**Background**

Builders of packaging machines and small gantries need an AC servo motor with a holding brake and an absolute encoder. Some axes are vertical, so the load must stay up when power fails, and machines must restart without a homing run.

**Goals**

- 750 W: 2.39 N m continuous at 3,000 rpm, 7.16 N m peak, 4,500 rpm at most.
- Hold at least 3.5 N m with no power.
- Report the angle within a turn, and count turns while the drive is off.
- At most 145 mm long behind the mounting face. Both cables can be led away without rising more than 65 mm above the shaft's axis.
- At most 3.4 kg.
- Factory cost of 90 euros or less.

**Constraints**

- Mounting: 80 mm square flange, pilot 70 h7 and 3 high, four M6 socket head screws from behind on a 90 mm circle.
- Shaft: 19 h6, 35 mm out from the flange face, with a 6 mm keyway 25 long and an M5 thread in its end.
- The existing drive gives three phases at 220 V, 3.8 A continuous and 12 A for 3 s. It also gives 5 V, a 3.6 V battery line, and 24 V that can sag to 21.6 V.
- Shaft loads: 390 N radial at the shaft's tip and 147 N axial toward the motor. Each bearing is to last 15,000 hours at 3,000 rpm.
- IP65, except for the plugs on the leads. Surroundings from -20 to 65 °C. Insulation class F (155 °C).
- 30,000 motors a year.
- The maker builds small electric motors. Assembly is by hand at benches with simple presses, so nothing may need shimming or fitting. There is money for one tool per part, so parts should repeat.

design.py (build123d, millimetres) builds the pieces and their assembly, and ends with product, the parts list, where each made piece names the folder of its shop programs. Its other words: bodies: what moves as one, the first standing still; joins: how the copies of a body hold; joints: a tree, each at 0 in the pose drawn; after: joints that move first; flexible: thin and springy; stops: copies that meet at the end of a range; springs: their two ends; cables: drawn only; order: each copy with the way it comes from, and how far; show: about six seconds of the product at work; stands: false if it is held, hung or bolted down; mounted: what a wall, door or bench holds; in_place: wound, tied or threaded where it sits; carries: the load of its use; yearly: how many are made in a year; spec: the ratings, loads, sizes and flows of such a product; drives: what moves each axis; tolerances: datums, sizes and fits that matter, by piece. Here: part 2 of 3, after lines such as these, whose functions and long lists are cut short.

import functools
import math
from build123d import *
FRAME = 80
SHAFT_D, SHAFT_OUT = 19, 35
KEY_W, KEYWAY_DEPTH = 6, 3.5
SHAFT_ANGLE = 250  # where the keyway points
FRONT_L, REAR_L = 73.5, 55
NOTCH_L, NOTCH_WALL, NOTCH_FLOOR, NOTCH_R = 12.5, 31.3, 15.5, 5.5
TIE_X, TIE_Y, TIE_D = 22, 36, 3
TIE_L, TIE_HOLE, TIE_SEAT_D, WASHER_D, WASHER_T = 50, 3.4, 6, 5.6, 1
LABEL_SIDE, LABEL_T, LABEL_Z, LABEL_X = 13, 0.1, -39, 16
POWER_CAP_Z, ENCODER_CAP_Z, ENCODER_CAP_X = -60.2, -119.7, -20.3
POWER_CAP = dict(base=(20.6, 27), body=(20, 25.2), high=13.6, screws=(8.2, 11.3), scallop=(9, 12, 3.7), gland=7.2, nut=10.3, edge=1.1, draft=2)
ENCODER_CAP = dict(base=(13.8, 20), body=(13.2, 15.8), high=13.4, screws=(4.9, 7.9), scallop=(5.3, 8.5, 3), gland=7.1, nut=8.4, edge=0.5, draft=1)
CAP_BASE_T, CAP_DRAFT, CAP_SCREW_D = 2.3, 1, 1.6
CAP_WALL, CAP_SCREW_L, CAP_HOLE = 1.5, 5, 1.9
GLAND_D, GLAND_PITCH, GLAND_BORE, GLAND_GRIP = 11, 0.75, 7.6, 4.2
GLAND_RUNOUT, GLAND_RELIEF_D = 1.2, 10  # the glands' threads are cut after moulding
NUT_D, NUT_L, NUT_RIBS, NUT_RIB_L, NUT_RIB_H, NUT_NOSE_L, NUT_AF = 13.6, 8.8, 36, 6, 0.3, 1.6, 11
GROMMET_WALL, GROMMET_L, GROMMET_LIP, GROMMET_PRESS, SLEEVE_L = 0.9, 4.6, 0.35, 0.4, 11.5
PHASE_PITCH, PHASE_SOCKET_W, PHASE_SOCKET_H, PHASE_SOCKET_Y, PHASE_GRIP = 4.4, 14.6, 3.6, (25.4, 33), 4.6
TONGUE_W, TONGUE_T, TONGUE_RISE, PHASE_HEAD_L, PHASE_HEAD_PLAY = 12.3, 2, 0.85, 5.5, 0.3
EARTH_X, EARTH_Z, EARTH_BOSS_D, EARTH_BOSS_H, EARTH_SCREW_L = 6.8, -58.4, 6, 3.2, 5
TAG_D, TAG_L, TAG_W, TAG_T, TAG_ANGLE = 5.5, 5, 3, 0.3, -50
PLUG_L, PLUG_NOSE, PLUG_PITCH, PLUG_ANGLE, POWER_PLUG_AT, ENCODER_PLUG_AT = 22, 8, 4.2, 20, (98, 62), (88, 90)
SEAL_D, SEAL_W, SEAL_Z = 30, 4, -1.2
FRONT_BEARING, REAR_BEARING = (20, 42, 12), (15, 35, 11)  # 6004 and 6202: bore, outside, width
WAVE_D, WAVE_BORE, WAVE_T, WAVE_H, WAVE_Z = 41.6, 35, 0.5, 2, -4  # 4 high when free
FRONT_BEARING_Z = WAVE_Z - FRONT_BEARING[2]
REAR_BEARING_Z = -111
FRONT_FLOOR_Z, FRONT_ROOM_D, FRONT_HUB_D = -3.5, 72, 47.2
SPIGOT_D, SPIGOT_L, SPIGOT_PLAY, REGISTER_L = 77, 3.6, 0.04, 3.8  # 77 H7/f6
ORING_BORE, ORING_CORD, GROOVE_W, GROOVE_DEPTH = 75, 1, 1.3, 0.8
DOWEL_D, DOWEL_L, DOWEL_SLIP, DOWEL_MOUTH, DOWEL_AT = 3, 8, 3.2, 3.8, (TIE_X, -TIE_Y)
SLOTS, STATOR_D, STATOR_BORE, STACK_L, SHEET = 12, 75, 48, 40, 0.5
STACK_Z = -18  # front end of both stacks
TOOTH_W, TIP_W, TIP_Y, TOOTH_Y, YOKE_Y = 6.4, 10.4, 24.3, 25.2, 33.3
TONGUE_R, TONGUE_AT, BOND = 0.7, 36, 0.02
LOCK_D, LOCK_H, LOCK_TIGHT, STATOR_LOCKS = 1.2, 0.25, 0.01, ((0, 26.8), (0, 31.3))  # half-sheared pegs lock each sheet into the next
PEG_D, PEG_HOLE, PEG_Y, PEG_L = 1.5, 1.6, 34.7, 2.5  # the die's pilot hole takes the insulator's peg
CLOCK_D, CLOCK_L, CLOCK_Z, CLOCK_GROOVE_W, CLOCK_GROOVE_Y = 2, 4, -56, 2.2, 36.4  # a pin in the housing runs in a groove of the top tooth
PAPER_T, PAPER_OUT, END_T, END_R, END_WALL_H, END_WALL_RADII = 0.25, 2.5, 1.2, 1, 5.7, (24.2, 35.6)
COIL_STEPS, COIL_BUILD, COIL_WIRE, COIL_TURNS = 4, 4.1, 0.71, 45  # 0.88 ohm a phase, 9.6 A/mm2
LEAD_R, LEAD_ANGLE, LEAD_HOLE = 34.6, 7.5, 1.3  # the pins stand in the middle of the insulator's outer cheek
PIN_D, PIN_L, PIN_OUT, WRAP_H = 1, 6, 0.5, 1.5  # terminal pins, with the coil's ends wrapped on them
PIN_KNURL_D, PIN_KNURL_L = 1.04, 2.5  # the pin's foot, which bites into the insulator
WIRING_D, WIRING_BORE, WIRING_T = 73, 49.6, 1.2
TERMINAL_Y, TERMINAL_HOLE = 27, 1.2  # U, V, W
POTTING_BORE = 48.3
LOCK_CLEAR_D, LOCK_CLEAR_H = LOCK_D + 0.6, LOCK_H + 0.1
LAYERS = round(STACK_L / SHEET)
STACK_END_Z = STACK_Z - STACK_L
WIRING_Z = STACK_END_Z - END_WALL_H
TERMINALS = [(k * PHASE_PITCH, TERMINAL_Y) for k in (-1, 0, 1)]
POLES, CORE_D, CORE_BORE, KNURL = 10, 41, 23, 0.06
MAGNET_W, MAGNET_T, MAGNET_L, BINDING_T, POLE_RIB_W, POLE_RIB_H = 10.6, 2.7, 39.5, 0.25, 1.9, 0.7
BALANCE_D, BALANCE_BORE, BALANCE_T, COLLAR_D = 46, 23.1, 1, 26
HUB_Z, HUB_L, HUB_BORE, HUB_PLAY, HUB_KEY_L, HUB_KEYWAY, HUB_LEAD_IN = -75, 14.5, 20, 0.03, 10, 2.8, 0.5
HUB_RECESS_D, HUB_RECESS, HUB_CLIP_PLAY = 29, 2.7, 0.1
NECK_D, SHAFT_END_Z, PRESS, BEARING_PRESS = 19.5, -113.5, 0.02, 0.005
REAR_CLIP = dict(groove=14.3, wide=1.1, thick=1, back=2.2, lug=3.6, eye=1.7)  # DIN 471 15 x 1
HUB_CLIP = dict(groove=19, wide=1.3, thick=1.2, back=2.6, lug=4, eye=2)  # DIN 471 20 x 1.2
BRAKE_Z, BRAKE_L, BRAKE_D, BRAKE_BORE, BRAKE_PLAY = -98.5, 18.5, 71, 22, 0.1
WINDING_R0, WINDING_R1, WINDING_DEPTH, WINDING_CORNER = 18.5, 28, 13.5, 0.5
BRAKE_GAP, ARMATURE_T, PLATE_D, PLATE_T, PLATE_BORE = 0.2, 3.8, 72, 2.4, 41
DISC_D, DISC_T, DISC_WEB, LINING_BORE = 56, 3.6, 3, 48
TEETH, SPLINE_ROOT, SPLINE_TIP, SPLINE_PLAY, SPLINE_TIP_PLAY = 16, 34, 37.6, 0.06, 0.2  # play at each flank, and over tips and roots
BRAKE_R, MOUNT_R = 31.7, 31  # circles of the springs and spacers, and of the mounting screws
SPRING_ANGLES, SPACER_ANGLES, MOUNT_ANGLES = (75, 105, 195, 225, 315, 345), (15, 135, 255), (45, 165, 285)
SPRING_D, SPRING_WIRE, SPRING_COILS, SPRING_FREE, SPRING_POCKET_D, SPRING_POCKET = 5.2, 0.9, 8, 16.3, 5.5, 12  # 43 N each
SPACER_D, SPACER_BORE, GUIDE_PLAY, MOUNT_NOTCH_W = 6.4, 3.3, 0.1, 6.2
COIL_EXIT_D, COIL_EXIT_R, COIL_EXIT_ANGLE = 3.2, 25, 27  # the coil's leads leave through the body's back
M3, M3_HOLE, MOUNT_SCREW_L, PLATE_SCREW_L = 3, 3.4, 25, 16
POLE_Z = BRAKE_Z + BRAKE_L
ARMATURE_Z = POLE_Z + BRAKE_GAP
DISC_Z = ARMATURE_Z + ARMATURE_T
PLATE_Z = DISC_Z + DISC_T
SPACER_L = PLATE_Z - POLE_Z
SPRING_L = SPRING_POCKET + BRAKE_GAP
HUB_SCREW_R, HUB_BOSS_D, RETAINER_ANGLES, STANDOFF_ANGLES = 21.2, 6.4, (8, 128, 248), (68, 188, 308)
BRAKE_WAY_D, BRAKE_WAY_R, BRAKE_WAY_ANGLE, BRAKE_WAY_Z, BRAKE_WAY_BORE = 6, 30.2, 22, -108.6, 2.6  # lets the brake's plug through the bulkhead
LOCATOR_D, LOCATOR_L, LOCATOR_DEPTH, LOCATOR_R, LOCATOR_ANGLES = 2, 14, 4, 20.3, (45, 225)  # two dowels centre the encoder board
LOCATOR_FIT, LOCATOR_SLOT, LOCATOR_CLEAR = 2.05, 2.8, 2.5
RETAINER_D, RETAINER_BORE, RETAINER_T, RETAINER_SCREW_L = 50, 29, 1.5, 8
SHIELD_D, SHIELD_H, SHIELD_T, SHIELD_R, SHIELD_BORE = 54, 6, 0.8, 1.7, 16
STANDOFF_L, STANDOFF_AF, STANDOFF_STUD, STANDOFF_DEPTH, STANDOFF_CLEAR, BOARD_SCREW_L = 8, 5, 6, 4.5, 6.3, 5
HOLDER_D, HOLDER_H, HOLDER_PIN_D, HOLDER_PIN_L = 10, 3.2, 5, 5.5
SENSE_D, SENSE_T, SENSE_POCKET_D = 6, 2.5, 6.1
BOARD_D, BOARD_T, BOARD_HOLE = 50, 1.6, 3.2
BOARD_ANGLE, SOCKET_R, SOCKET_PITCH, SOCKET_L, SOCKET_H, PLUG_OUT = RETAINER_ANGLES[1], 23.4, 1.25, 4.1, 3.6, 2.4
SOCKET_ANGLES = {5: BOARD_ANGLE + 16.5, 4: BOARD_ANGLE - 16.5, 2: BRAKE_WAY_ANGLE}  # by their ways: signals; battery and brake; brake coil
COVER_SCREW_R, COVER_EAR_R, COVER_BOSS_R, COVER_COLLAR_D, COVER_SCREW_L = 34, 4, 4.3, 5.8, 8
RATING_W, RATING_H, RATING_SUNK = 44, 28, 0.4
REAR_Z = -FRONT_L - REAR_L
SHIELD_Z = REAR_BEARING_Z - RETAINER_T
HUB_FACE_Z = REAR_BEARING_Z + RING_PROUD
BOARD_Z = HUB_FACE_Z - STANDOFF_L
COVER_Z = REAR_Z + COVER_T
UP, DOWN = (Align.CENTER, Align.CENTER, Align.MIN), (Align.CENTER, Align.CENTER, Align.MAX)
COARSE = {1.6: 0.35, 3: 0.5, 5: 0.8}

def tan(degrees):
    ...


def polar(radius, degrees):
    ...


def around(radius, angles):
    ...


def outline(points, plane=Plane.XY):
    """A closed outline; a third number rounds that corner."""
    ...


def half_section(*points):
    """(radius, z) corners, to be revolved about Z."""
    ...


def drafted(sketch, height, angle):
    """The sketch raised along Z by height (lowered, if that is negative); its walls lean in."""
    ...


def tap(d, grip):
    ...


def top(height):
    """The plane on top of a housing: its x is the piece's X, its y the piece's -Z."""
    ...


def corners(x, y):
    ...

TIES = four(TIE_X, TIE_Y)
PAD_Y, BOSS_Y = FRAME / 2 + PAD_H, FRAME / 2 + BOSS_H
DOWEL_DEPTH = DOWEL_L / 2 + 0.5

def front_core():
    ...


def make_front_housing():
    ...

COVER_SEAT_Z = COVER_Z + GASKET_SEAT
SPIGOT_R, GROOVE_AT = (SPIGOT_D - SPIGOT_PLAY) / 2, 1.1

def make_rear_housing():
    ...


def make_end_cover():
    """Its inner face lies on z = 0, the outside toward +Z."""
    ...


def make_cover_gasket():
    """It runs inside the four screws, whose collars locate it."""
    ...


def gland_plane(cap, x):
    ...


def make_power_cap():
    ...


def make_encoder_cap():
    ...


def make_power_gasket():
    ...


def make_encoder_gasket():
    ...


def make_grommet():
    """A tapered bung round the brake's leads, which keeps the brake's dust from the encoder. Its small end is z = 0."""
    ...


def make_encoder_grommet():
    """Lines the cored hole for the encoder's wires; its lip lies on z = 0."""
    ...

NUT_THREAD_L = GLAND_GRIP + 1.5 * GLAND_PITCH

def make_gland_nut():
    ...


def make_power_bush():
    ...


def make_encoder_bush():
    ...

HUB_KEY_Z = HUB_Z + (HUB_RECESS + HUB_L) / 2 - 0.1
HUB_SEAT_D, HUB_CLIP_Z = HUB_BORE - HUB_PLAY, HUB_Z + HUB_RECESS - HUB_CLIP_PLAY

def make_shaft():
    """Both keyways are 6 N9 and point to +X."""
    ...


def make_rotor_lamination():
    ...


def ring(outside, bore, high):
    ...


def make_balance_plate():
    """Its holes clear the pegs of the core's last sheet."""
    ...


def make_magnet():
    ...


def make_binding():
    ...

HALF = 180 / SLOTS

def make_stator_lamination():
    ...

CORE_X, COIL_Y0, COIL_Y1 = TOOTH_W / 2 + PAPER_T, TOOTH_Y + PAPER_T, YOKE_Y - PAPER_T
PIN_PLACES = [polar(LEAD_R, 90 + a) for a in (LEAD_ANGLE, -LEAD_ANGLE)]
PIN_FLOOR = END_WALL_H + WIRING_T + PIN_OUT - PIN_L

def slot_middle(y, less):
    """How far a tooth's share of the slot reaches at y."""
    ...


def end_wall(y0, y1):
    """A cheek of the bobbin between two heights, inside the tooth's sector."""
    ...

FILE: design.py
def make_insulator():
    """The bobbin's end on a tooth; the stack's end face is z = 0. A peg in the yoke and two legs astride the tip locate it."""
    with BuildPart() as insulator:
        extrude(outline([(-TOOTH_W / 2, 0), (TOOTH_W / 2, 0), (TOOTH_W / 2, END_T, END_R), (-TOOTH_W / 2, END_T, END_R)], Plane.XZ.offset(0.2 - TOOTH_Y)), YOKE_Y - TOOTH_Y + 0.4, dir=(0, 1, 0))
        add([end_wall(STATOR_BORE / 2 - 2, TOOTH_Y), end_wall(YOKE_Y, FRAME)])
        for side in (1, -1):
            inside, outside = side * (TIP_W / 2 + 0.05), side * slot_middle(TIP_Y - 0.6, 0.12)
            add(drafted(outline([(inside, TIP_Y - 0.6), (outside, TIP_Y - 0.6), (outside, TOOTH_Y - 0.1), (inside, TOOTH_Y - 0.1)]), -PEG_L, 1))
        with Locations((0, PEG_Y)):
            Cone(PEG_D / 2 - 0.1, PEG_D / 2, PEG_L, align=DOWN)
        with Locations(*STATOR_LOCKS):  # room for the last sheet's pegs
            Cylinder(LOCK_CLEAR_D / 2, LOCK_CLEAR_H, align=UP, mode=Mode.SUBTRACT)
        with Locations(*[(x, y, PIN_FLOOR) for x, y in PIN_PLACES]):
            Cylinder(PIN_D / 2, END_WALL_H, align=UP, mode=Mode.SUBTRACT)
        with Locations(*[(x, y, END_WALL_H - WRAP_H) for x, y in PIN_PLACES]):
            Box(PIN_D + 2 * COIL_WIRE + 0.4, 3.2, WRAP_H, align=UP, mode=Mode.SUBTRACT)
    return insulator.part


def half_slot(inset):
    x, y0, y1 = TOOTH_W / 2 + inset, TOOTH_Y + inset, YOKE_Y - inset
    corner = (0.25,) if inset == 0 else ()
    return outline([(x, y0, *corner), (slot_middle(y0, inset + BOND), y0), (slot_middle(y1, inset + BOND), y1), (x, y1, *corner)])


def winding_window(more, y):
    """What a turn of wire goes round: tooth and insulators, grown by more."""
    with BuildSketch(top(y)) as sketch:
        RectangleRounded(TOOTH_W + 2 * more, STACK_L + 2 * (END_T + more), END_R + more)
    return sketch.sketch


def make_slot_liner():
    """One sheet lines a half slot from end to end and folds over the coil as phase insulation. Its ends stand out of the stack, and lie over the insulator's corners. Its middle is z = 0."""
    with BuildPart() as liner:
        extrude(half_slot(0), STACK_L / 2 + PAPER_OUT, both=True)
        extrude(half_slot(PAPER_T), STACK_L / 2 + PAPER_OUT, both=True, mode=Mode.SUBTRACT)
        with Locations((0, COIL_Y0, 0)):
            Box(CORE_X, COIL_Y1 - COIL_Y0, 2 * STACK_L, align=(Align.MIN, Align.MIN, Align.CENTER), mode=Mode.SUBTRACT)
        with BuildPart():
            extrude(winding_window(PAPER_T, COIL_Y0), COIL_Y1 - COIL_Y0)
            extrude(winding_window(0, COIL_Y0), COIL_Y1 - COIL_Y0, mode=Mode.SUBTRACT)
            split(bisect_by=Plane.YZ.offset(TOOTH_W / 2 - END_R - 0.7))
    return liner.part


def make_coil():
    """Wound in four to six layers, more where the slot is wider. Its middle is z = 0, and both ends are wrapped on the pins toward -Z."""
    step = (COIL_Y1 - COIL_Y0) / COIL_STEPS
    with BuildPart() as coil:
        for y in (COIL_Y0 + k * step for k in range(COIL_STEPS)):
            extrude(winding_window(PAPER_T + min(slot_middle(y, PAPER_T + 2 * BOND) - CORE_X, COIL_BUILD), y), step)
        extrude(winding_window(PAPER_T, COIL_Y0), COIL_Y1 - COIL_Y0, mode=Mode.SUBTRACT)
        with Locations(*[(x, y, WRAP_H - END_WALL_H - STACK_L / 2) for x, y in PIN_PLACES]):
            Cylinder(PIN_D / 2 + COIL_WIRE, 2 * COIL_WIRE, align=DOWN)
            Box(COIL_WIRE, LEAD_R - COIL_Y1, COIL_WIRE, align=(Align.CENTER, Align.MAX, Align.MAX))  # the wire from the coil to its pin
            Cylinder(PIN_D / 2, 2 * COIL_WIRE, align=DOWN, mode=Mode.SUBTRACT)
    return coil.part


def make_terminal_pin():
    with BuildPart() as pin:
        Cylinder(PIN_D / 2, PIN_L, align=UP)
        with Locations((0, 0, PIN_L)):
            Cylinder(PIN_KNURL_D / 2, PIN_KNURL_L, align=DOWN)
        chamfer([pin.edges().sort_by(Axis.Z)[end] for end in (0, -1)], 0.3)
    return pin.part


TOOTH_ANGLES = [90 + 2 * HALF * k for k in range(SLOTS)]


def wound_end(flipped):
    """Room for a tooth's insulator, coil end and pins, from the stack's end face at z = 0 outward."""
    with BuildPart() as end:
        add([make_insulator(), Pos(Z=-STACK_L / 2) * Rot(Y=180 * flipped) * make_coil()])
        add([Pos(Z=-STACK_L / 2) * Rot(Y=side) * make_slot_liner() for side in (0, 180)])
        with Locations(*[(x, y, PIN_FLOOR) for x, y in PIN_PLACES]):
            Cylinder(PIN_D / 2, PIN_L if flipped else END_WALL_H - WRAP_H - PIN_FLOOR, align=UP)
        with Locations(*STATOR_LOCKS):
            Cylinder(LOCK_CLEAR_D / 2, LOCK_CLEAR_H, align=UP)
    return end.part


def make_front_potting():
    """Cast under vacuum in the housing, round a mandrel; it leads the coils' heat to the flange."""
    bore, hub, seat = POTTING_BORE / 2, FRONT_HUB_D / 2 - 0.3, FRONT_BEARING_Z - STACK_Z
    with BuildPart() as resin:
        revolve(half_section((bore, 0), (STATOR_D / 2 - 0.3, 0), (STATOR_D / 2 - 0.3, -STACK_Z), (hub, -STACK_Z), (hub, seat), (bore, seat)), Axis.Z)
        add(Pos(Z=-STACK_Z) * front_core(), mode=Mode.INTERSECT)
        tooth = wound_end(False)
        with PolarLocations(0, SLOTS):
            add(tooth, mode=Mode.SUBTRACT)
    return resin.part


def make_rear_potting():
    """The same pour, out to the housing's bore and up to the wiring board."""
    tooth = wound_end(True)
    with BuildPart() as resin:
        add(ring(STATOR_D, POTTING_BORE, END_WALL_H))
        with PolarLocations(0, SLOTS):
            add(tooth, mode=Mode.SUBTRACT)
    return resin.part


def make_wiring_board():
    with BuildPart() as board:
        add(ring(WIRING_D, WIRING_BORE, WIRING_T))
        with Locations(*[polar(LEAD_R, a + side * LEAD_ANGLE) for a in TOOTH_ANGLES for side in (1, -1)]):
            Hole(LEAD_HOLE / 2)
        with Locations(*TERMINALS):
            Hole(TERMINAL_HOLE / 2)
    return board.part


def tongue_section(y):
    """The phase plug's insulated blades; the rib is the key."""
    with BuildSketch(top(y)) as sketch:
        with Locations((0, -TONGUE_RISE - TONGUE_T / 2)):
            RectangleRounded(TONGUE_W, TONGUE_T, 0.5)
        with Locations((PHASE_PITCH / 2, -TONGUE_RISE)):
            Rectangle(1, 0.8)
    return sketch.sketch


def make_phase_socket():
    """Three-way, side entry. It lies on the wiring board at z = 0, and its mouth looks along +Y, at the housing's window."""
    back, mouth = PHASE_SOCKET_Y
    with BuildPart() as socket:
        with Locations((0, back)):
            Box(PHASE_SOCKET_W, mouth - back, PHASE_SOCKET_H, align=(Align.CENTER, Align.MIN, Align.MIN))
        extrude(tongue_section(mouth), -PHASE_GRIP, mode=Mode.SUBTRACT)
        with Locations(*TERMINALS):
            Cylinder(PIN_D / 2, WIRING_T, align=DOWN)
    return socket.part


def make_phase_plug():
    """An angled plug, drawn where it sits in its socket. The cap's roof keeps it in."""
    tip, neck, roof = PHASE_SOCKET_Y[1] - PHASE_GRIP, PAD_Y + 0.5, PAD_Y + POWER_CAP["high"] - CAP_WALL - PHASE_HEAD_PLAY
    with BuildPart() as plug:
        extrude(tongue_section(tip), neck - tip)
        chamfer(plug.faces().sort_by(Axis.Y)[0].edges(), 0.3)
        with BuildSketch(top(neck)):
            with Locations((0, PHASE_HEAD_L / 2 - TONGUE_RISE - TONGUE_T)):
                RectangleRounded(TONGUE_W, PHASE_HEAD_L, 0.5)
        extrude(amount=roof - neck)
    return plug.part


# ================================================================ brake
PLATE_GRIP = PLATE_SCREW_L - PLATE_T - SPACER_L


def winding_groove(high):
    floor = BRAKE_L - WINDING_DEPTH
    return [(WINDING_R1, high), (WINDING_R1, floor, WINDING_CORNER), (WINDING_R0, floor, WINDING_CORNER), (WINDING_R0, high)]


def brake_blank(stock=0):
    """The magnet body as it is pressed; its back is z = 0."""
    high = BRAKE_L + stock
    with BuildPart() as blank:
        revolve(half_section((BRAKE_BORE / 2, 0), (BRAKE_D / 2 - 0.7, 0), (BRAKE_D / 2 - 0.2, 0.4), (BRAKE_D / 2, 0.4), (BRAKE_D / 2, high), *winding_groove(high), (BRAKE_BORE / 2, high)), Axis.Z)
    return blank.part


def make_brake_body():
    with BuildPart() as body:
        add(brake_blank())
        with Locations((0, 0, BRAKE_L)):
            with Locations(*around(BRAKE_R, SPRING_ANGLES)):
                Cylinder(SPRING_POCKET_D / 2, SPRING_POCKET, align=DOWN, mode=Mode.SUBTRACT)
            with Locations(*around(MOUNT_R, MOUNT_ANGLES)):
                Cylinder(M3_HOLE / 2, BRAKE_L, align=DOWN, mode=Mode.SUBTRACT)
            with Locations(*around(BRAKE_R, SPACER_ANGLES)):
                add(tap(M3, PLATE_GRIP), mode=Mode.SUBTRACT)
            with Locations(polar(COIL_EXIT_R, COIL_EXIT_ANGLE)):
                Cylinder(COIL_EXIT_D / 2, BRAKE_L, align=DOWN, mode=Mode.SUBTRACT)
    return body.part


def make_brake_coil():
    with BuildPart() as coil:
        revolve(half_section((WINDING_R0 + 0.1, 0, 0.6), (WINDING_R1 - 0.1, 0, 0.6), (WINDING_R1 - 0.1, WINDING_DEPTH - 0.7), (WINDING_R0 + 0.1, WINDING_DEPTH - 0.7)), Axis.Z)
    return coil.part


def notched_disc(d, notches, corner=1.5):
    """A disc with round-ended notches, each (circle, angle, width), open to the rim."""
    with BuildSketch() as sketch:
        Circle(d / 2)
        for circle, angle, wide in notches:
            with Locations(*around(circle + 5, [angle])):
                SlotCenterToCenter(10, wide, mode=Mode.SUBTRACT)
        fillet([v for v in sketch.vertices() if math.hypot(v.X, v.Y) > d / 2 - 0.01 and abs(v.Y) > 0.01], corner)
    return sketch.sketch


MOUNT_NOTCHES = [(MOUNT_R, a, MOUNT_NOTCH_W) for a in MOUNT_ANGLES]


def armature_outline():
    return notched_disc(BRAKE_D, MOUNT_NOTCHES + [(BRAKE_R, a, SPACER_D + GUIDE_PLAY) for a in SPACER_ANGLES])


def make_armature():
    with BuildPart() as armature:
        extrude(armature_outline(), ARMATURE_T)
        Hole(BRAKE_BORE / 2)
    return armature.part


def make_brake_plate():
    with BuildPart() as plate:
        extrude(notched_disc(PLATE_D, MOUNT_NOTCHES), PLATE_T)
        Hole(PLATE_BORE / 2)
        with Locations(*around(BRAKE_R, SPACER_ANGLES)):
            Hole(M3_HOLE / 2)
    return plate.part


def make_spacer():
    return ring(SPACER_D, SPACER_BORE, SPACER_L)


def make_brake_spring():
    return ring(SPRING_D, SPRING_D - 2 * SPRING_WIRE, SPRING_L)


def spline(flank=0, tip=0):
    """Straight-flanked teeth: the hub's, or with play at each flank and over tips and roots, the disc's."""
    pitch = 360 / TEETH
    foot, head = Vector(polar(SPLINE_ROOT / 2, 0.32 * pitch)), Vector(polar(SPLINE_TIP / 2, 0.17 * pitch))
    along = (head - foot).normalized()
    shift = Vector(-along.Y, along.X) * flank + along * tip
    side = [(corner + shift) for corner in (foot, head)]
    tooth = [Vector(p.X, -p.Y) for p in side] + side[::-1]
    with BuildSketch() as sketch:
        Polygon(*[tuple(p.rotate(Axis.Z, pitch * k))[:2] for k in range(TEETH) for p in tooth], align=None)
        fillet(sketch.vertices(), 0.4)
    return sketch.sketch


def hub_bore(d):
    with BuildSketch() as sketch:
        Circle(d / 2)
        with Locations((HUB_BORE / 2, 0)):  # DIN 6885 keyway
            RectangleRounded(2 * HUB_KEYWAY, KEY_W + 0.04, 0.25)
    return sketch.sketch


def hub_lead_in():
    """A chamfer on the teeth finds the disc; it ends in a flat, for the punch's sake. The recess takes the circlip."""
    land, recess = SPLINE_TIP / 2 - 0.25, HUB_RECESS_D / 2
    return half_section((0, HUB_RECESS), (recess, HUB_RECESS, 0.3), (recess + HUB_RECESS * tan(8), 0), (land - HUB_LEAD_IN / tan(35), 0), (land, HUB_LEAD_IN), (SPLINE_TIP, HUB_LEAD_IN), (SPLINE_TIP, HUB_L), (0, HUB_L))


def make_brake_hub():
    """It slides on to the shaft and its key over retaining compound, so the sintered ring bears no hoop stress."""
    with BuildPart() as hub:
        extrude(spline(), HUB_L)
        revolve(hub_lead_in(), Axis.Z, mode=Mode.INTERSECT)
        extrude(hub_bore(HUB_BORE), HUB_L, mode=Mode.SUBTRACT)
    return hub.part


def friction_disc(stock=0):
    """One piece of friction material; only the two lands at its rim rub. Its middle is z = 0."""
    land, web, bore, rim = DISC_T / 2 + stock, DISC_WEB / 2, LINING_BORE / 2, DISC_D / 2
    half = [(0, web), (bore - 1, web), (bore, DISC_T / 2), *[(bore + 0.05, land)] * bool(stock), (rim - land * tan(2), land)]
    with BuildPart() as disc:
        revolve(half_section(*half, (rim, 0), *[(r, -z) for r, z in half[::-1]]), Axis.Z)
        extrude(spline(SPLINE_PLAY, SPLINE_TIP_PLAY), DISC_T, both=True, mode=Mode.SUBTRACT)
    return disc.part


def make_brake_disc():
    return friction_disc()


# ================================================================ fixed bearing's retainer, encoder
HUB_HOLES = [polar(HUB_SCREW_R, a) for a in RETAINER_ANGLES + STANDOFF_ANGLES]
LOCATORS = [polar(LOCATOR_R, a) for a in LOCATOR_ANGLES]


def on_board(angle):
    """An angle about the shaft as it is seen from behind, on the encoder board and its shield."""
    return BOARD_ANGLE + 90 - angle


BOARD_HOLES = [polar(HUB_SCREW_R, on_board(a)) for a in STANDOFF_ANGLES]
BOARD_LOCATORS = [polar(LOCATOR_R, on_board(a)) for a in LOCATOR_ANGLES]
SHIELD_HOLES = [(SHIELD_BORE, (0, 0)), *[(M3_HOLE, polar(HUB_SCREW_R, on_board(a))) for a in RETAINER_ANGLES], *[(STANDOFF_CLEAR, p) for p in BOARD_HOLES], *[(LOCATOR_CLEAR, p) for p in BOARD_LOCATORS]]


def make_retainer():
    """Notched round the standoffs, which seat on the housing."""
    with BuildPart() as retainer:
        extrude(notched_disc(RETAINER_D, [(HUB_SCREW_R, a, STANDOFF_CLEAR) for a in STANDOFF_ANGLES], 1), RETAINER_T)
        Hole(RETAINER_BORE / 2)
        with Locations(*around(HUB_SCREW_R, RETAINER_ANGLES)):
            Hole(M3_HOLE / 2)
        with Locations(*LOCATORS):
            Hole(LOCATOR_CLEAR / 2)
    return retainer.part


def shield_cup(inset, high):
    radius = SHIELD_D / 2 - inset
    return half_section((0, inset), (radius, inset, SHIELD_R + SHIELD_T - inset), (radius, high), (0, high))


def make_shield():
    with BuildPart() as shield:
        revolve(shield_cup(0, SHIELD_H), Axis.Z)
        revolve(shield_cup(SHIELD_T, SHIELD_H), Axis.Z, mode=Mode.SUBTRACT)
        for d, place in SHIELD_HOLES:
            with Locations(place):
                Hole(d / 2)
    return shield.part


HOLDER = [(HOLDER_D / 2, 0), ((HOLDER_PIN_D + PRESS) / 2, 0), ((HOLDER_PIN_D + PRESS) / 2, 0.7 - HOLDER_PIN_L), (HOLDER_PIN_D / 2 - 0.3, -HOLDER_PIN_L)]


def make_magnet_holder():
    pocket = SENSE_POCKET_D / 2
    with BuildPart() as holder:
        revolve(half_section((0, HOLDER_H - SENSE_T), (pocket, HOLDER_H - SENSE_T), (pocket, HOLDER_H), (HOLDER_D / 2 - 0.3, HOLDER_H), (HOLDER_D / 2, HOLDER_H - 0.3), *HOLDER, (0, -HOLDER_PIN_L)), Axis.Z)
    return holder.part


def make_sense_magnet():
    with BuildPart() as magnet:
        Cylinder(SENSE_D / 2, SENSE_T, align=UP)
        chamfer(magnet.edges().filter_by(GeomType.CIRCLE), 0.15)
    return magnet.part


def make_encoder_board():
    """The sensor sits at the middle of its underside, the sockets on top. A hole and a slot take the dowels."""
    with BuildPart() as board:
        Cylinder(BOARD_D / 2, BOARD_T, align=UP)
        with Locations(*BOARD_HOLES):
            Hole(BOARD_HOLE / 2)
        with Locations(BOARD_LOCATORS[0]):
            Hole(LOCATOR_FIT / 2)
        with BuildSketch():
            with Locations(BOARD_LOCATORS[1]):
                SlotOverall(LOCATOR_SLOT, LOCATOR_FIT, rotation=on_board(LOCATOR_ANGLES[1]))
        extrude(amount=BOARD_T, mode=Mode.SUBTRACT)
    return board.part


def make_oil_seal():
    """19 x 30 x 4, without a spring; its open side faces out."""
    r, R, w = SHAFT_D / 2, SEAL_D / 2, SEAL_W
    with BuildPart() as seal:
        revolve(half_section((r + 1.2, 0), (R - 0.3, 0), (R, 0.4), (R, w - 0.3), (R - 0.3, w), (R - 1.3, w), (R - 1.5, 1.3, 0.4), (r + 2.2, 1.3, 0.4), (r + 2.2, w, 0.3), (r + 1.1, w, 0.3), (r, w - 1), (r + 1.2, 1.2)), Axis.Z)
    return seal.part


def make_label():
    with BuildPart() as label:
        with BuildSketch() as sketch:
            RegularPolygon(LABEL_SIDE / math.sqrt(3), 3, rotation=-90)
            fillet(sketch.vertices(), 0.8)
        extrude(amount=LABEL_T)
    return label.part


def make_rating_label():
    with BuildPart() as label:
        with BuildSketch():
            RectangleRounded(RATING_W, RATING_H, 1)
        extrude(amount=LABEL_T)
    return label.part


# ================================================================ standard parts
def shank(d, long):
    return [(d / 2, 0), (d / 2, 0.12 * d - long), (0.38 * d, -long), (0, -long)]


def make_cap_screw(d, long):
    """ISO 4762"""
    head, key = {1.6: (3, 1.5), 3: (5.5, 2.5)}[d]
    with BuildPart() as screw:
        revolve(half_section((0, d), (0.45 * head, d), (head / 2, 0.9 * d), (head / 2, 0), *shank(d, long)), Axis.Z)
        with BuildSketch(Plane.XY.offset(d)):
            RegularPolygon(key / 2, 6, major_radius=False)
        extrude(amount=-0.55 * d, mode=Mode.SUBTRACT)
    return screw.part


def make_button_screw(long):
    """ISO 7380, M3"""
    with BuildPart() as screw:
        with BuildSketch(Plane.XZ):
            with BuildLine():
                Polyline((1.15, 1.65), (0, 1.65), *shank(M3, long)[::-1], (2.85, 0), (2.85, 0.25))
                RadiusArc((2.85, 0.25), (1.15, 1.65), -3)
            make_face()
        revolve(axis=Axis.Z)
        with BuildSketch(Plane.XY.offset(1.65)):
            RegularPolygon(0.99, 6, major_radius=False)
        extrude(amount=-1.05, mode=Mode.SUBTRACT)
    return screw.part


def make_countersunk_screw(long):
    """ISO 10642, M3"""
    with BuildPart() as screw:
        revolve(half_section((0, 0), (3.36, 0), (M3 / 2, -1.86), *shank(M3, long)[1:]), Axis.Z)
        with BuildSketch():
            RegularPolygon(1, 6, major_radius=False)
        extrude(amount=-1.3, mode=Mode.SUBTRACT)
    return screw.part


def make_spring_washer():
    """DIN 7980, pressed flat"""
    with BuildPart() as washer:
        add(ring(WASHER_D, 3.1, WASHER_T))
        Box(WASHER_D, 0.3, 3 * WASHER_T, align=(Align.MIN, Align.CENTER, Align.CENTER), mode=Mode.SUBTRACT)
    return washer.part


def race(bearing):
    return (bearing[0] + 0.32 * (bearing[1] - bearing[0])) / 2


def ball_path(bearing, play):
    bore, outside, wide = bearing
    with BuildSketch(Plane.XZ) as sketch:
        with Locations(((bore + outside) / 4, wide / 2)):
            Circle(0.145 * (outside - bore) + play)
    return sketch.sketch


def make_inner_ring(bearing):
    bore, wide = bearing[0] / 2, bearing[2]
    with BuildPart() as inner:
        revolve(half_section((bore, 0, 0.6), (race(bearing), 0), (race(bearing), wide), (bore, wide, 0.6)), Axis.Z)
        revolve(ball_path(bearing, 0.02), Axis.Z, mode=Mode.SUBTRACT)
    return inner.part


def make_outer_ring(bearing):
    """With both seals and the path of its balls."""
    inner, outside, wide = race(bearing) + 0.1, bearing[1] / 2, bearing[2]
    land = outside - 0.27 * (outside - bearing[0] / 2)
    with BuildPart() as outer:
        revolve(half_section((inner, 0.3), (land, 0.3), (land, 0), (outside, 0, 0.6), (outside, wide, 0.6), (land, wide), (land, wide - 0.3), (inner, wide - 0.3)), Axis.Z)
        revolve(ball_path(bearing, 0), Axis.Z)
    return outer.part


def make_wave_washer():
    wave = (WAVE_H - WAVE_T) / 2
    edges = [Edge.make_spline([(*polar(d / 2, a), wave + wave * math.cos(math.radians(3 * a))) for a in range(0, 360, 10)], periodic=True) for d in (WAVE_BORE, WAVE_D)]
    with BuildPart() as washer:
        extrude(Face.make_surface_from_curves(*edges), amount=WAVE_T, dir=(0, 0, 1))
    return washer.part


def make_circlip(size):
    """DIN 471"""
    inner, back, lug, eye = size["groove"] / 2, size["back"], size["lug"], size["eye"]
    lug_w, gap = 2 * eye, 3.3
    across = (gap + lug_w) / 2
    with BuildPart() as clip:
        with BuildSketch() as flat:
            with Locations((0, 0.2 * back)):
                Circle(inner + 0.8 * back)
            with Locations((-across, -0.6 * inner), (across, -0.6 * inner)):
                Rectangle(lug_w, inner + lug, align=(Align.CENTER, Align.MAX))
            Circle(inner + lug, mode=Mode.INTERSECT)
            Circle(inner, mode=Mode.SUBTRACT)
            Rectangle(gap, inner + 2 * lug, align=(Align.CENTER, Align.MAX), mode=Mode.SUBTRACT)
            fillet(flat.vertices(), 0.15 * back)
            down = math.sqrt((inner + lug - eye) ** 2 - across**2)
            with Locations((-across, -down), (across, -down)):
                Circle(eye / 2, mode=Mode.SUBTRACT)
        extrude(amount=size["thick"])
    return clip.part


def make_key():
    """DIN 6885 A, 6 x 6 x 10"""
    with BuildPart() as key:
        with BuildSketch():
            SlotOverall(HUB_KEY_L, KEY_W)
        extrude(amount=KEY_W)
        chamfer(key.edges().group_by(Axis.Z)[0] + key.edges().group_by(Axis.Z)[-1], 0.3)
    return key.part


def make_dowel(d, long):
    """ISO 2338"""
    with BuildPart() as dowel:
        Cylinder(d / 2, long, align=UP)
        chamfer(dowel.edges().filter_by(GeomType.CIRCLE), 0.1 * d)
    return dowel.part


def make_oring():
    """Stretched into its groove, where it presses on floor and register alike."""
    with BuildPart() as oring:
        Torus((SPIGOT_D - GROOVE_DEPTH) / 2, ORING_CORD / 2)
    return oring.part


def make_standoff():
    with BuildPart() as standoff:
        with BuildSketch():
            RegularPolygon(STANDOFF_AF / 2, 6, major_radius=False, rotation=30)
        extrude(amount=STANDOFF_L)
        revolve(half_section((0, 0), *shank(M3, STANDOFF_STUD)), Axis.Z)
        with Locations((0, 0, STANDOFF_L)):
            Cylinder(M3 / 2, STANDOFF_DEPTH, align=DOWN, mode=Mode.SUBTRACT)
    return standoff.part


def make_earth_tag():
    with BuildPart() as tag:
        with BuildSketch():
            Circle(TAG_D / 2)
            SlotCenterPoint((TAG_L / 2, 0), (TAG_L, 0), TAG_W)
            Circle(1.6, mode=Mode.SUBTRACT)
            with Locations((TAG_L, 0)):
                Circle(0.7, mode=Mode.SUBTRACT)
        extrude(amount=TAG_T)
    return tag.part


def make_lead_plug(rows):
    """A latching, keyed housing for a square of pins. It lies on z = 0 and mates toward +X."""
    high = wide = rows * PLUG_PITCH + 1.2
    with BuildPart() as plug:
        Box(PLUG_L - PLUG_NOSE, wide, high, align=(Align.MIN, Align.CENTER, Align.MIN))
        fillet(plug.edges().filter_by(Axis.X), 0.6)
        with BuildSketch(Plane(origin=(PLUG_L - PLUG_NOSE, 0, high / 2), x_dir=(0, 1, 0), z_dir=(1, 0, 0))):
            with GridLocations(PLUG_PITCH, PLUG_PITCH, rows, rows):
                Circle(1.8)
                Circle(1.1, mode=Mode.SUBTRACT)
            with Locations(((rows - 1) * PLUG_PITCH / 2,) * 2):  # the square sleeve is the key
                Rectangle(3.6, 3.6)
                Circle(1.1, mode=Mode.SUBTRACT)
        extrude(amount=PLUG_NOSE)
        latch = [(7, high), (10, high), (10, high + 1.4), (PLUG_L - 3, high + 1.4), (PLUG_L - 3, high + 0.4), (PLUG_L - 1, high + 1.4), (PLUG_L - 1, high + 2.4), (2, high + 3), (2, high + 1.8), (7, high + 1.5)]
        extrude(outline(latch, Plane.XZ), 2, both=True)
    return plug.part


def make_board_socket(ways):
    """JST GH, side entry. Its mouth is y = 0; the barb on its roof takes the plug's latch."""
    wide = (ways + 1) * SOCKET_PITCH
    with BuildPart() as socket:
        Box(wide + 2, SOCKET_L, SOCKET_H, align=(Align.CENTER, Align.MAX, Align.MIN))
        with Locations((0, 0, 0.5)):
            Box(wide + 0.1, SOCKET_L - 0.8, SOCKET_H - 1.1, align=(Align.CENTER, Align.MAX, Align.MIN), mode=Mode.SUBTRACT)
        extrude(outline([(-0.6, SOCKET_H), (-1.6, SOCKET_H + 0.35), (-2, SOCKET_H + 0.35), (-2, SOCKET_H)], Plane.YZ), min(2, wide / 3), both=True)
    return socket.part


def make_board_plug(ways):
    wide, roof, nose = (ways + 1) * SOCKET_PITCH, SOCKET_H + 0.05, 0.85 - SOCKET_L
    with BuildPart() as plug:
        with Locations((0, nose, 0.55)):
            Box(wide, PLUG_OUT - nose, SOCKET_H - 1.2, align=(Align.CENTER, Align.MIN, Align.MIN))
        latch = [(PLUG_OUT, 2), (PLUG_OUT, roof + 0.75), (nose, roof + 0.75), (nose, roof + 0.35), (-2.5, roof), (-2.05, roof), (-2.05, roof + 0.35), (PLUG_OUT - 0.6, roof + 0.35), (PLUG_OUT - 0.6, 2)]
        extrude(outline(latch, Plane.YZ), min(2, wide / 3), both=True)
    return plug.part


# ================================================================ places
MOTOR = Plane(origin=(0, 0, FRAME / 2), x_dir=(0, 1, 0), z_dir=(1, 0, 0)).location

POWER_SEAT = Pos(POWER_CAP_Z, 0, FRAME / 2 + PAD_Y)
ENCODER_SEAT = Pos(ENCODER_CAP_Z, ENCODER_CAP_X, FRAME / 2 + BOSS_Y)
CAPS = ((POWER_SEAT, POWER_CAP), (ENCODER_SEAT, ENCODER_CAP))
EARTH_SEAT = Pos(EARTH_Z, EARTH_X, FRAME / 2 + PAD_Y + EARTH_BOSS_H) * Rot(Z=TAG_ANGLE)
BACKWARD = Rot(Y=180)


def at(z, angle=0, radius=0):
    """A place in the motor: at a station, turned about the shaft, and out from it."""
    return MOTOR * Rot(Z=angle) * Pos(radius, 0, z)


def gland(seat, cap, x=0):
    return seat * gland_plane(cap, cap["nut"] + x).location


def world(x, y, z):
    return [z, x, y + FRAME / 2]


def way(x, y, z):
    return [z, x, y]


BOARD_SEAT = at(BOARD_Z, BOARD_ANGLE - 90) * BACKWARD
SOCKET_SEATS = {ways: at(BOARD_Z - BOARD_T, angle - 90) * BACKWARD * Pos(Y=SOCKET_R) for ways, angle in SOCKET_ANGLES.items()}
PHASE_SEAT = at(WIRING_Z - WIRING_T) * BACKWARD

if __name__ == "__main__":
    stator_lamination, insulator, coil = make_stator_lamination(), make_insulator(), make_coil()
    liner, terminal_pin, locator = make_slot_liner(), make_terminal_pin(), make_dowel(LOCATOR_D, LOCATOR_L)
    rotor_lamination, magnet, balance_plate = make_rotor_lamination(), make_magnet(), make_balance_plate()
    spring, spacer, standoff, nut, washer = make_brake_spring(), make_spacer(), make_standoff(), make_gland_nut(), make_spring_washer()
    tie_screw, mount_screw, cap_screw = make_cap_screw(TIE_D, TIE_L), make_cap_screw(M3, MOUNT_SCREW_L), make_cap_screw(CAP_SCREW_D, CAP_SCREW_L)
    plate_screw, retainer_screw, board_screw = make_button_screw(PLATE_SCREW_L), make_button_screw(RETAINER_SCREW_L), make_button_screw(BOARD_SCREW_L)
    cover_screw = make_countersunk_screw(COVER_SCREW_L)
    assembly = Compound(children=[
        at(0) * make_front_housing(),  # Front housing-1
        at(-FRONT_L) * make_rear_housing(),  # Rear housing-1
        at(COVER_Z) * BACKWARD * make_end_cover(),  # End cover-1
        at(COVER_SEAT_Z) * BACKWARD * make_cover_gasket(),  # Cover gasket-1
        *[at(REAR_Z, a, COVER_SCREW_R) * BACKWARD * cover_screw for a in range(0, 360, 90)],  # Cover screw with thread lock
        *[place * washer for place in (*[at(REAR_Z + NOTCH_L) * Pos(x, y) * BACKWARD for x, y in TIES], EARTH_SEAT * Pos(Z=TAG_T))],  # Spring washer
        *[at(REAR_Z + NOTCH_L - WASHER_T) * Pos(x, y) * BACKWARD * tie_screw for x, y in TIES],  # Housing screw
        at(-FRONT_L - DOWEL_L + DOWEL_DEPTH) * Pos(*DOWEL_AT) * make_dowel(DOWEL_D, DOWEL_L),  # Dowel-1
        Pos(CLOCK_Z, 0, FRAME / 2 + PAD_Y - CLOCK_L) * make_dowel(CLOCK_D, CLOCK_L),  # Stator pin-1
        at(-FRONT_L + GROOVE_AT + GROOVE_W / 2) * make_oring(),  # Housing O-ring-1
        at(SEAL_Z) * make_oil_seal(),  # Oil seal-1
        at(WAVE_Z) * make_wave_washer(),  # Wave washer-1
        at(FRONT_BEARING_Z) * make_outer_ring(FRONT_BEARING),  # Front bearing outer ring-1
        at(FRONT_BEARING_Z) * make_inner_ring(FRONT_BEARING),  # Front bearing inner ring-1
        at(REAR_BEARING_Z) * make_outer_ring(REAR_BEARING),  # Rear bearing outer ring-1
        at(REAR_BEARING_Z) * make_inner_ring(REAR_BEARING),  # Rear bearing inner ring-1
        *[at(STACK_END_Z + k * SHEET, a - 90) * stator_lamination for a in TOOTH_ANGLES for k in range(LAYERS)],  # Stator lamination
        *[place * insulator for a in TOOTH_ANGLES for place in (at(STACK_Z, a - 90), at(STACK_END_Z, a - 90) * BACKWARD)],  # Insulator
        *[at(STACK_Z - STACK_L / 2, a - 90) * Rot(Y=side) * liner for a in TOOTH_ANGLES for side in (0, 180)],  # Slot liner
        *[at(STACK_END_Z - PIN_FLOOR - PIN_L, a + side * LEAD_ANGLE, LEAD_R) * terminal_pin for a in TOOTH_ANGLES for side in (1, -1)],  # Terminal pin
        *[at(STACK_Z - STACK_L / 2, a - 90) * coil for a in TOOTH_ANGLES],  # Stator coil
        at(STACK_Z) * make_front_potting(),  # Front potting-1
        at(STACK_END_Z) * BACKWARD * make_rear_potting(),  # Rear potting-1
        at(WIRING_Z) * BACKWARD * make_wiring_board(),  # Wiring board-1
        PHASE_SEAT * make_phase_socket(),  # Phase socket-1
        PHASE_SEAT * make_phase_plug(),  # Phase plug-1
        at(0, SHAFT_ANGLE) * make_shaft(),  # Shaft-1
        *[at(STACK_Z - (k + 1) * SHEET, SHAFT_ANGLE) * rotor_lamination for k in range(LAYERS)],  # Rotor lamination
        *[at(z, SHAFT_ANGLE) * balance_plate for z in (STACK_Z, STACK_END_Z - BALANCE_T)],  # Balance plate
        *[at(STACK_Z - MAGNET_L, SHAFT_ANGLE + 360 / POLES * (k + 0.5)) * magnet for k in range(POLES)],  # Rotor magnet
        at(STACK_END_Z) * make_binding(),  # Rotor binding-1
        at(HUB_KEY_Z, SHAFT_ANGLE, HUB_BORE / 2 - KEYWAY_DEPTH) * Rot(Y=90) * make_key(),  # Hub key-1
        at(HUB_Z, SHAFT_ANGLE) * make_brake_hub(),  # Brake hub-1
        at(HUB_CLIP_Z - HUB_CLIP["wide"], SHAFT_ANGLE) * make_circlip(HUB_CLIP),  # Hub circlip-1
        at(DISC_Z + DISC_T / 2, SHAFT_ANGLE) * make_brake_disc(),  # Brake disc-1
        at(BRAKE_Z) * make_brake_body(),  # Brake body-1
        at(POLE_Z - WINDING_DEPTH) * make_brake_coil(),  # Brake coil-1
        *[at(POLE_Z - SPRING_POCKET, a, BRAKE_R) * spring for a in SPRING_ANGLES],  # Brake spring
        *[at(POLE_Z, a, BRAKE_R) * spacer for a in SPACER_ANGLES],  # Brake spacer
        at(ARMATURE_Z) * make_armature(),  # Brake armature-1
        at(PLATE_Z) * make_brake_plate(),  # Brake cover plate-1
        *[at(PLATE_Z + PLATE_T, a, BRAKE_R) * plate_screw for a in SPACER_ANGLES],  # Plate screw with thread lock
        *[at(POLE_Z, a, MOUNT_R) * mount_screw for a in MOUNT_ANGLES],  # Brake screw with thread lock
        at(REAR_BEARING_Z - REAR_CLIP["thick"]) * make_circlip(REAR_CLIP),  # Circlip-1
        at(SHIELD_Z) * make_retainer(),  # Bearing retainer-1
        at(SHIELD_Z, BOARD_ANGLE - 90) * BACKWARD * make_shield(),  # Encoder shield-1
        *[at(SHIELD_Z - SHIELD_T, a, HUB_SCREW_R) * BACKWARD * retainer_screw for a in RETAINER_ANGLES],  # Retainer screw with thread lock
        *[at(HUB_FACE_Z + LOCATOR_DEPTH - LOCATOR_L, a, LOCATOR_R) * locator for a in LOCATOR_ANGLES],  # Encoder dowel
        *[at(HUB_FACE_Z, a, HUB_SCREW_R) * BACKWARD * standoff for a in STANDOFF_ANGLES],  # Standoff with thread lock
        at(SHAFT_END_Z) * BACKWARD * make_magnet_holder(),  # Magnet holder-1
        at(SHAFT_END_Z - HOLDER_H) * make_sense_magnet(),  # Encoder magnet-1
        BOARD_SEAT * make_encoder_board(),  # Encoder board-1
        *[at(BOARD_Z - BOARD_T, a, HUB_SCREW_R) * BACKWARD * board_screw for a in STANDOFF_ANGLES],  # Board screw with thread lock
        SOCKET_SEATS[5] * make_board_socket(5),  # Board socket-1
        SOCKET_SEATS[5] * make_board_plug(5),  # Board plug-1
        SOCKET_SEATS[4] * make_board_socket(4),  # Auxiliary socket-1
        SOCKET_SEATS[4] * make_board_plug(4),  # Auxiliary plug-1
        SOCKET_SEATS[2] * make_board_socket(2),  # Brake socket-1
        SOCKET_SEATS[2] * make_board_plug(2),  # Brake plug-1
        at(BRAKE_WAY_Z, BRAKE_WAY_ANGLE, BRAKE_WAY_R) * make_grommet(),  # Lead grommet-1
        ENCODER_SEAT * Rot(Z=90) * make_encoder_grommet(),  # Encoder grommet-1
        EARTH_SEAT * make_earth_tag(),  # Earth tag-1
        EARTH_SEAT * Pos(Z=TAG_T + WASHER_T) * make_button_screw(EARTH_SCREW_L),  # Earth screw-1
        POWER_SEAT * make_power_gasket(),  # Power cap gasket-1
        POWER_SEAT * make_power_cap(),  # Power cap-1
        gland(POWER_SEAT, POWER_CAP, GLAND_GRIP) * make_power_bush(),  # Power gland bush-1
        ENCODER_SEAT * make_encoder_gasket(),  # Encoder cap gasket-1
        ENCODER_SEAT * make_encoder_cap(),  # Encoder cap-1
        gland(ENCODER_SEAT, ENCODER_CAP, GLAND_GRIP) * make_encoder_bush(),  # Encoder gland bush-1
        *[gland(seat, cap) * nut for seat, cap in CAPS],  # Gland nut
        *[seat * Pos(x, y, CAP_BASE_T) * cap_screw for seat, cap in CAPS for x, y in corners(*cap["screws"])],  # Cap screw with thread lock
        Pos(LABEL_Z, LABEL_X, FRAME) * make_label(),  # Warning label-1
        at(REAR_Z + RATING_SUNK) * BACKWARD * make_rating_label(),  # Rating label-1
        Pos(*POWER_PLUG_AT) * Rot(Z=PLUG_ANGLE) * make_lead_plug(2),  # Power plug-1
        Pos(*ENCODER_PLUG_AT) * Rot(Z=PLUG_ANGLE) * make_lead_plug(3),  # Encoder plug-1
    ])


# ================================================================ wiring
def run(d, colour, *points):
    return {"d": d, "finish": colour, "through": [["housing", list(p), list(v)] for p, v in points]}


def jacket(d, seat, cap, bends, plug, rows):
    start = gland(seat, cap, 1).position
    lying = (*polar(1, PLUG_ANGLE), 0)
    return run(d, "black rubber", (start, (1, 0, 0)), (start + Vector(NUT_L, 0, 0), (1, 0, 0)), *bends, ((*plug, rows * PLUG_PITCH / 2 + 0.6), lying))


def into_power_cable(x, rise):
    return gland(POWER_SEAT, POWER_CAP, 1).position + Vector(0, x, rise), (1, 0, 0)


def phase_lead(k, colour):
    head = WIRING_Z - WIRING_T - TONGUE_RISE - TONGUE_T + PHASE_HEAD_L
    return run(1.9, colour, (world(k * PHASE_PITCH, PAD_Y + POWER_CAP["gland"] + 1, head), way(0, 0, 1)), into_power_cable(1.9 * k, 0.4 if k else 1.8))


def pole(ways, k):
    """Where a wire leaves its plug on the encoder board, and which way."""
    return (SOCKET_SEATS[ways] * Pos(((ways - 1) / 2 - k) * SOCKET_PITCH, PLUG_OUT, 1.5)).position, way(*polar(1, SOCKET_ANGLES[ways]), 0)


def brake_lead(k, colour):
    def spot(radius, angle, z):
        x, y = polar(radius, angle)
        across = polar(k - 0.5, angle + 90)
        return world(x + across[0], y + across[1], z)

    back, (plug, outward) = way(0, 0, -1), pole(2, k)
    return run(0.9, colour, *[(spot(COIL_EXIT_R, COIL_EXIT_ANGLE, z), back) for z in (POLE_Z - WINDING_DEPTH, BRAKE_Z - 0.5)],
               *[(spot(BRAKE_WAY_R, BRAKE_WAY_ANGLE, z), back) for z in (BRAKE_WAY_Z + 0.5, BOARD_Z + 1)], (plug, [-v for v in outward]))


def encoder_lead(ways, k, colour):
    """The nine cores lie three by three in the grommet and the gland."""
    core = ways - 1 - k + 5 * (ways == 4)
    across, along = 0.9 * (core // 3 - 1), 0.9 * (core % 3 - 1)
    x, z = ENCODER_CAP_X + across, ENCODER_CAP_Z + along
    end = gland(ENCODER_SEAT, ENCODER_CAP, 1).position + Vector(0, across, -along)
    return run(0.8, colour, pole(ways, k), (world(x + 0.6, BOSS_Y - SLEEVE_L, z), way(-0.2, 1, 0)), (world(x, BOSS_Y, z), way(0, 1, 0)), (end - Vector(3, 0, 0), (1, 0, 0)), (end, (1, 0, 0)))


def named(piece, first=1, last=None):
    return [f"{piece}-{k}" for k in range(first, (last or first) + 1)]


FORWARD, BACK, ABOVE = [1, 0, 0], [-1, 0, 0], [0, 0, 1]


def put(copies, side, travel):
    return {"put": [copies] if isinstance(copies, str) else copies, "from": side, "travel": travel}


def stack(k):
    return named("Stator lamination", k * LAYERS + 1, (k + 1) * LAYERS)


def segment_steps(k):
    """The die presses each sheet on to the pegs of the one before, and counts the stack to length."""
    sideways = [way(*polar(side, TOOTH_ANGLES[k] - 90), 0) for side in (1, -1)]
    return [{"put": stack(k)[:1]}, *[put(sheet, FORWARD, 2) for sheet in stack(k)[1:]], put(f"Insulator-{2 * k + 1}", FORWARD, 2 * PEG_L), put(f"Insulator-{2 * k + 2}", BACK, 2 * PEG_L),
            put(named("Terminal pin", 2 * k + 1, 2 * k + 2), BACK, PIN_L), *[put(f"Slot liner-{2 * k + n + 1}", side, 10) for n, side in enumerate(sideways)],
            {"put": [f"Stator coil-{k + 1}"], "in_place": "wound"}]


def plug_in(copy, ways):
    return {"put": [copy], "path": [way(*polar(SOCKET_L, SOCKET_ANGLES[ways]), 0), way(0, 0, -12)]}


ROTOR_STACK, MAGNETS = named("Rotor lamination", 1, LAYERS), named("Rotor magnet", 1, POLES)
BOARD_PLUGS = {"Board": 5, "Auxiliary": 4, "Brake": 2}
GLAND_THREAD = {"d": GLAND_D, "pitch": GLAND_PITCH}


def neck_thread(cap):
    return [{"male": True, **GLAND_THREAD, "from": [cap["nut"] + GLAND_GRIP, 0, cap["gland"]], "to": [cap["nut"] + GLAND_RUNOUT, 0, cap["gland"]]}]


product = {
    "name": "AC servo motor, 750 W, with brake and absolute encoder",
    "yearly": 30000,
    "pieces": {
        "Front housing": {"folder": "front_housing", "material": "aluminium A380", "finish": "aluminium"},
        "Rear housing": {"folder": "rear_housing", "material": "aluminium A380", "finish": "black paint"},
        "End cover": {"folder": "end_cover", "material": "aluminium A380", "finish": "black paint"},
        "Cover gasket": {"folder": "cover_gasket", "material": "rubber HNBR", "finish": "black rubber"},
        "Shaft": {"folder": "shaft", "material": "steel C45", "finish": "bright steel"},
        "Stator lamination": {"folder": "stator_lamination", "material": "electrical steel M400-50A", "finish": "grey steel"},
        "Insulator": {"folder": "insulator", "material": "PPS-GF40", "finish": "beige plastic"},
        "Wiring board": {"folder": "wiring_board", "material": "FR4 class F", "finish": "green plastic"},  # a glass-epoxy laminate rated for 155 C in use; the ordinary grade stops at about 130 C
        "Rotor lamination": {"folder": "rotor_lamination", "material": "electrical steel M400-50A", "finish": "grey steel"},
        "Balance plate": {"folder": "balance_plate", "material": "stainless steel 304", "finish": "stainless steel"},
        "Brake hub": {"folder": "brake_hub", "material": "sintered steel", "finish": "grey steel"},
        "Brake disc": {"folder": "brake_disc", "material": "bakelite", "finish": "brown plastic"},  # a fibre-filled phenolic friction compound, static friction 0.4
        "Brake body": {"folder": "brake_body", "material": "sintered steel", "finish": "grey steel"},  # soft magnetic iron
        "Brake spring": {"folder": "brake_spring", "material": "spring steel", "finish": "blackened steel"},
        "Brake spacer": {"folder": "brake_spacer", "material": "sintered steel", "finish": "grey steel"},
        "Brake armature": {"folder": "brake_armature", "material": "mild steel S235", "finish": "grey steel"},
        "Brake cover plate": {"folder": "brake_cover_plate", "material": "mild steel S235", "finish": "grey steel"},
        "Bearing retainer": {"folder": "bearing_retainer", "material": "spring steel", "finish": "blackened steel"},
        "Encoder shield": {"folder": "encoder_shield", "material": "steel DC01", "finish": "zinc steel"},
        "Magnet holder": {"folder": "magnet_holder", "material": "brass C360", "finish": "brass"},
        "Encoder board": {"folder": "encoder_board", "material": "FR4", "finish": "green plastic"},
        "Power cap": {"folder": "power_cap", "material": "PBT-GF30 V0", "finish": "black plastic", "threads": neck_thread(POWER_CAP)},
        "Encoder cap": {"folder": "encoder_cap", "material": "PBT-GF30 V0", "finish": "black plastic", "threads": neck_thread(ENCODER_CAP)},
        "Power cap gasket": {"folder": "power_cap_gasket", "material": "rubber HNBR", "finish": "black rubber"},
        "Encoder cap gasket": {"folder": "encoder_cap_gasket", "material": "rubber HNBR", "finish": "black rubber"},
        "Power gland bush": {"folder": "power_gland_bush", "material": "rubber HNBR", "finish": "black rubber"},
        "Encoder gland bush": {"folder": "encoder_gland_bush", "material": "rubber HNBR", "finish": "black rubber"},
        "Lead grommet": {"folder": "lead_grommet", "material": "rubber HNBR", "finish": "black rubber"},
        "Encoder grommet": {"folder": "encoder_grommet", "material": "rubber HNBR", "finish": "black rubber"},
        "Gland nut": {"folder": "gland_nut", "material": "PA6-GF30", "finish": "black plastic", "threads": [{"male": False, **GLAND_THREAD, "from": [0, 0, GLAND_RUNOUT], "to": [0, 0, NUT_THREAD_L]}]},
        "Stator coil": {"bought": f"enamelled copper wire {COIL_WIRE} mm, class F, {COIL_TURNS} turns wound on the tooth", "material": "copper", "finish": "copper", "grams": 17.8},
        "Slot liner": {"bought": "aramid slot paper 0.25, class H, cut and creased from the roll", "material": "aramid paper", "finish": "white plastic", "grams": 0.25},
        "Terminal pin": {"bought": f"tinned brass terminal pin 1 x 6 with a knurled foot of {PIN_KNURL_D}, for a 1 mm hole", "material": "brass, tinned", "finish": "tin", "grams": 0.04},
        **{f"{end} potting": {"bought": "filled epoxy potting resin, class F, 1 W/mK, cast under vacuum", "material": "epoxy", "finish": "dark grey plastic", "grams": grams} for end, grams in (("Front", 42), ("Rear", 14))},
        "Rotor magnet": {"bought": "NdFeB arc magnet N45SH, R23.2 x R20.5 x 10.6 x 39.5, nickel plated", "material": "NdFeB", "finish": "nickel", "grams": 8.5},
        "Rotor binding": {"bought": "resin-impregnated glass banding tape, 0.25 thick", "material": "glass fibre tape", "finish": "beige plastic", "grams": 2.7},
        "Brake coil": {"bought": "potted brake coil 24 V DC 10.4 W, 55 ohm, 1290 turns, class F, for a 4 N m holding brake", "material": "copper", "finish": "copper", "grams": 102},
        "Encoder magnet": {"bought": "NdFeB disc magnet N35SH, 6 x 2.5, magnetised across its diameter, 150 C", "material": "NdFeB", "finish": "nickel", "grams": 0.53},
        "Front bearing outer ring": {"bought": "BEARING 6004"},  # both bearings have HNBR seals and are greased for life
        "Front bearing inner ring": {"bought": "BEARING 6004"},
        "Rear bearing outer ring": {"bought": "BEARING 6202"},
        "Rear bearing inner ring": {"bought": "BEARING 6202"},
        "Oil seal": {"bought": "rotary shaft seal 19 x 30 x 4, springless, FKM", "material": "rubber FKM", "finish": "black rubber", "grams": 3},
        "Wave washer": {"bought": "wave spring washer for bearing 6004, 41.6 x 35 x 0.5, 75 N", "material": "spring steel", "finish": "bright steel", "grams": 1.6, "flexible": True},
        "Housing O-ring": {"bought": f"ORING {ORING_BORE}x{ORING_CORD}"},  # in HNBR
        "Circlip": {"bought": "shaft circlip DIN 471 15 x 1, groove 14.3 x 1.1", "material": "spring steel", "finish": "blackened spring steel", "grams": 0.7, "flexible": True},
        "Hub circlip": {"bought": "shaft circlip DIN 471 20 x 1.2, groove 19 x 1.3", "material": "spring steel", "finish": "blackened spring steel", "grams": 1.3, "flexible": True},
        "Hub key": {"bought": "parallel key DIN6885 A 6 x 6 x 10, steel C45", "material": "steel C45", "finish": "bright steel", "grams": 2.4},
        "Stator pin": {"bought": f"ISO2338 {CLOCK_D}x{CLOCK_L}"},
        "Encoder dowel": {"bought": f"ISO2338 {LOCATOR_D}x{LOCATOR_L}"},
        "Dowel": {"bought": f"ISO2338 {DOWEL_D}x{DOWEL_L}"},
        "Housing screw": {"bought": f"ISO4762 M{TIE_D}x{TIE_L}", "finish": "blackened steel"},
        "Spring washer": {"bought": "spring washer DIN 7980 M3", "material": "spring steel", "finish": "blackened steel", "grams": 0.1},
        "Brake screw with thread lock": {"bought": f"ISO4762 M3x{MOUNT_SCREW_L}"},
        "Plate screw with thread lock": {"bought": f"ISO7380 M3x{PLATE_SCREW_L}"},
        "Retainer screw with thread lock": {"bought": f"ISO7380 M3x{RETAINER_SCREW_L}"},
        "Board screw with thread lock": {"bought": f"ISO7380 M3x{BOARD_SCREW_L}"},
        "Earth screw": {"bought": f"ISO7380 M3x{EARTH_SCREW_L}"},
        "Cover screw with thread lock": {"bought": f"ISO10642 M3x{COVER_SCREW_L}", "finish": "blackened steel"},
        "Cap screw with thread lock": {"bought": f"ISO4762 M{CAP_SCREW_D}x{CAP_SCREW_L}", "finish": "blackened steel"},
        "Standoff with thread lock": {"bought": "male-female hexagon standoff M3 x 8 + 6, 5 across flats, brass", "material": "brass", "finish": "brass", "grams": 1.5,
                                      "threads": [{"male": True, "d": M3, "pitch": COARSE[M3], "from": [0, 0, 0], "to": [0, 0, -STANDOFF_STUD]},
                                                  {"male": False, "d": M3, "pitch": COARSE[M3], "from": [0, 0, STANDOFF_L], "to": [0, 0, STANDOFF_L - STANDOFF_DEPTH]}]},
        "Earth tag": {"bought": "solder tag M3, short, straight", "material": "brass, tinned", "finish": "tin", "grams": 0.06},
        "Phase socket": {"bought": "side-entry blade socket for boards, 3 way, 4.4 pitch, keyed, 600 V 15 A, 150 C", "material": "LCP", "finish": "black plastic", "grams": 0.9},
        "Phase plug": {"bought": "angled blade plug with crimp contacts, 3 way, 4.4 pitch, keyed, 600 V 15 A, 150 C", "material": "LCP", "finish": "white plastic", "grams": 2.2},
        **{f"{use} socket": {"bought": f"JST SM0{ways}B-GHS-TB side-entry socket, {ways} way, 50 V 1 A", "material": "PA6", "finish": "beige plastic", "grams": 0.04 * ways} for use, ways in BOARD_PLUGS.items()},
        **{f"{use} plug": {"bought": f"JST GHR-0{ways}V-S latching plug, {ways} way, 50 V 1 A", "material": "PBT", "finish": "white plastic", "grams": 0.03 * ways} for use, ways in BOARD_PLUGS.items()},
        "Power plug": {"bought": "keyed latching plug with high-current contacts, 4 way, 4.2 pitch, 600 V 13 A", "material": "PA6", "finish": "white plastic", "grams": 3},
        "Encoder plug": {"bought": "keyed latching plug, 9 way, 4.2 pitch, 600 V 9 A", "material": "PA6", "finish": "white plastic", "grams": 5},
        "Rating label": {"bought": "self-adhesive polyester label, 44 x 28", "material": "PET", "finish": "light grey plastic", "grams": 0.17},
        "Warning label": {"bought": "self-adhesive hot-surface label, 13 mm triangle", "material": "PET", "finish": "beige plastic", "grams": 0.02},
    },
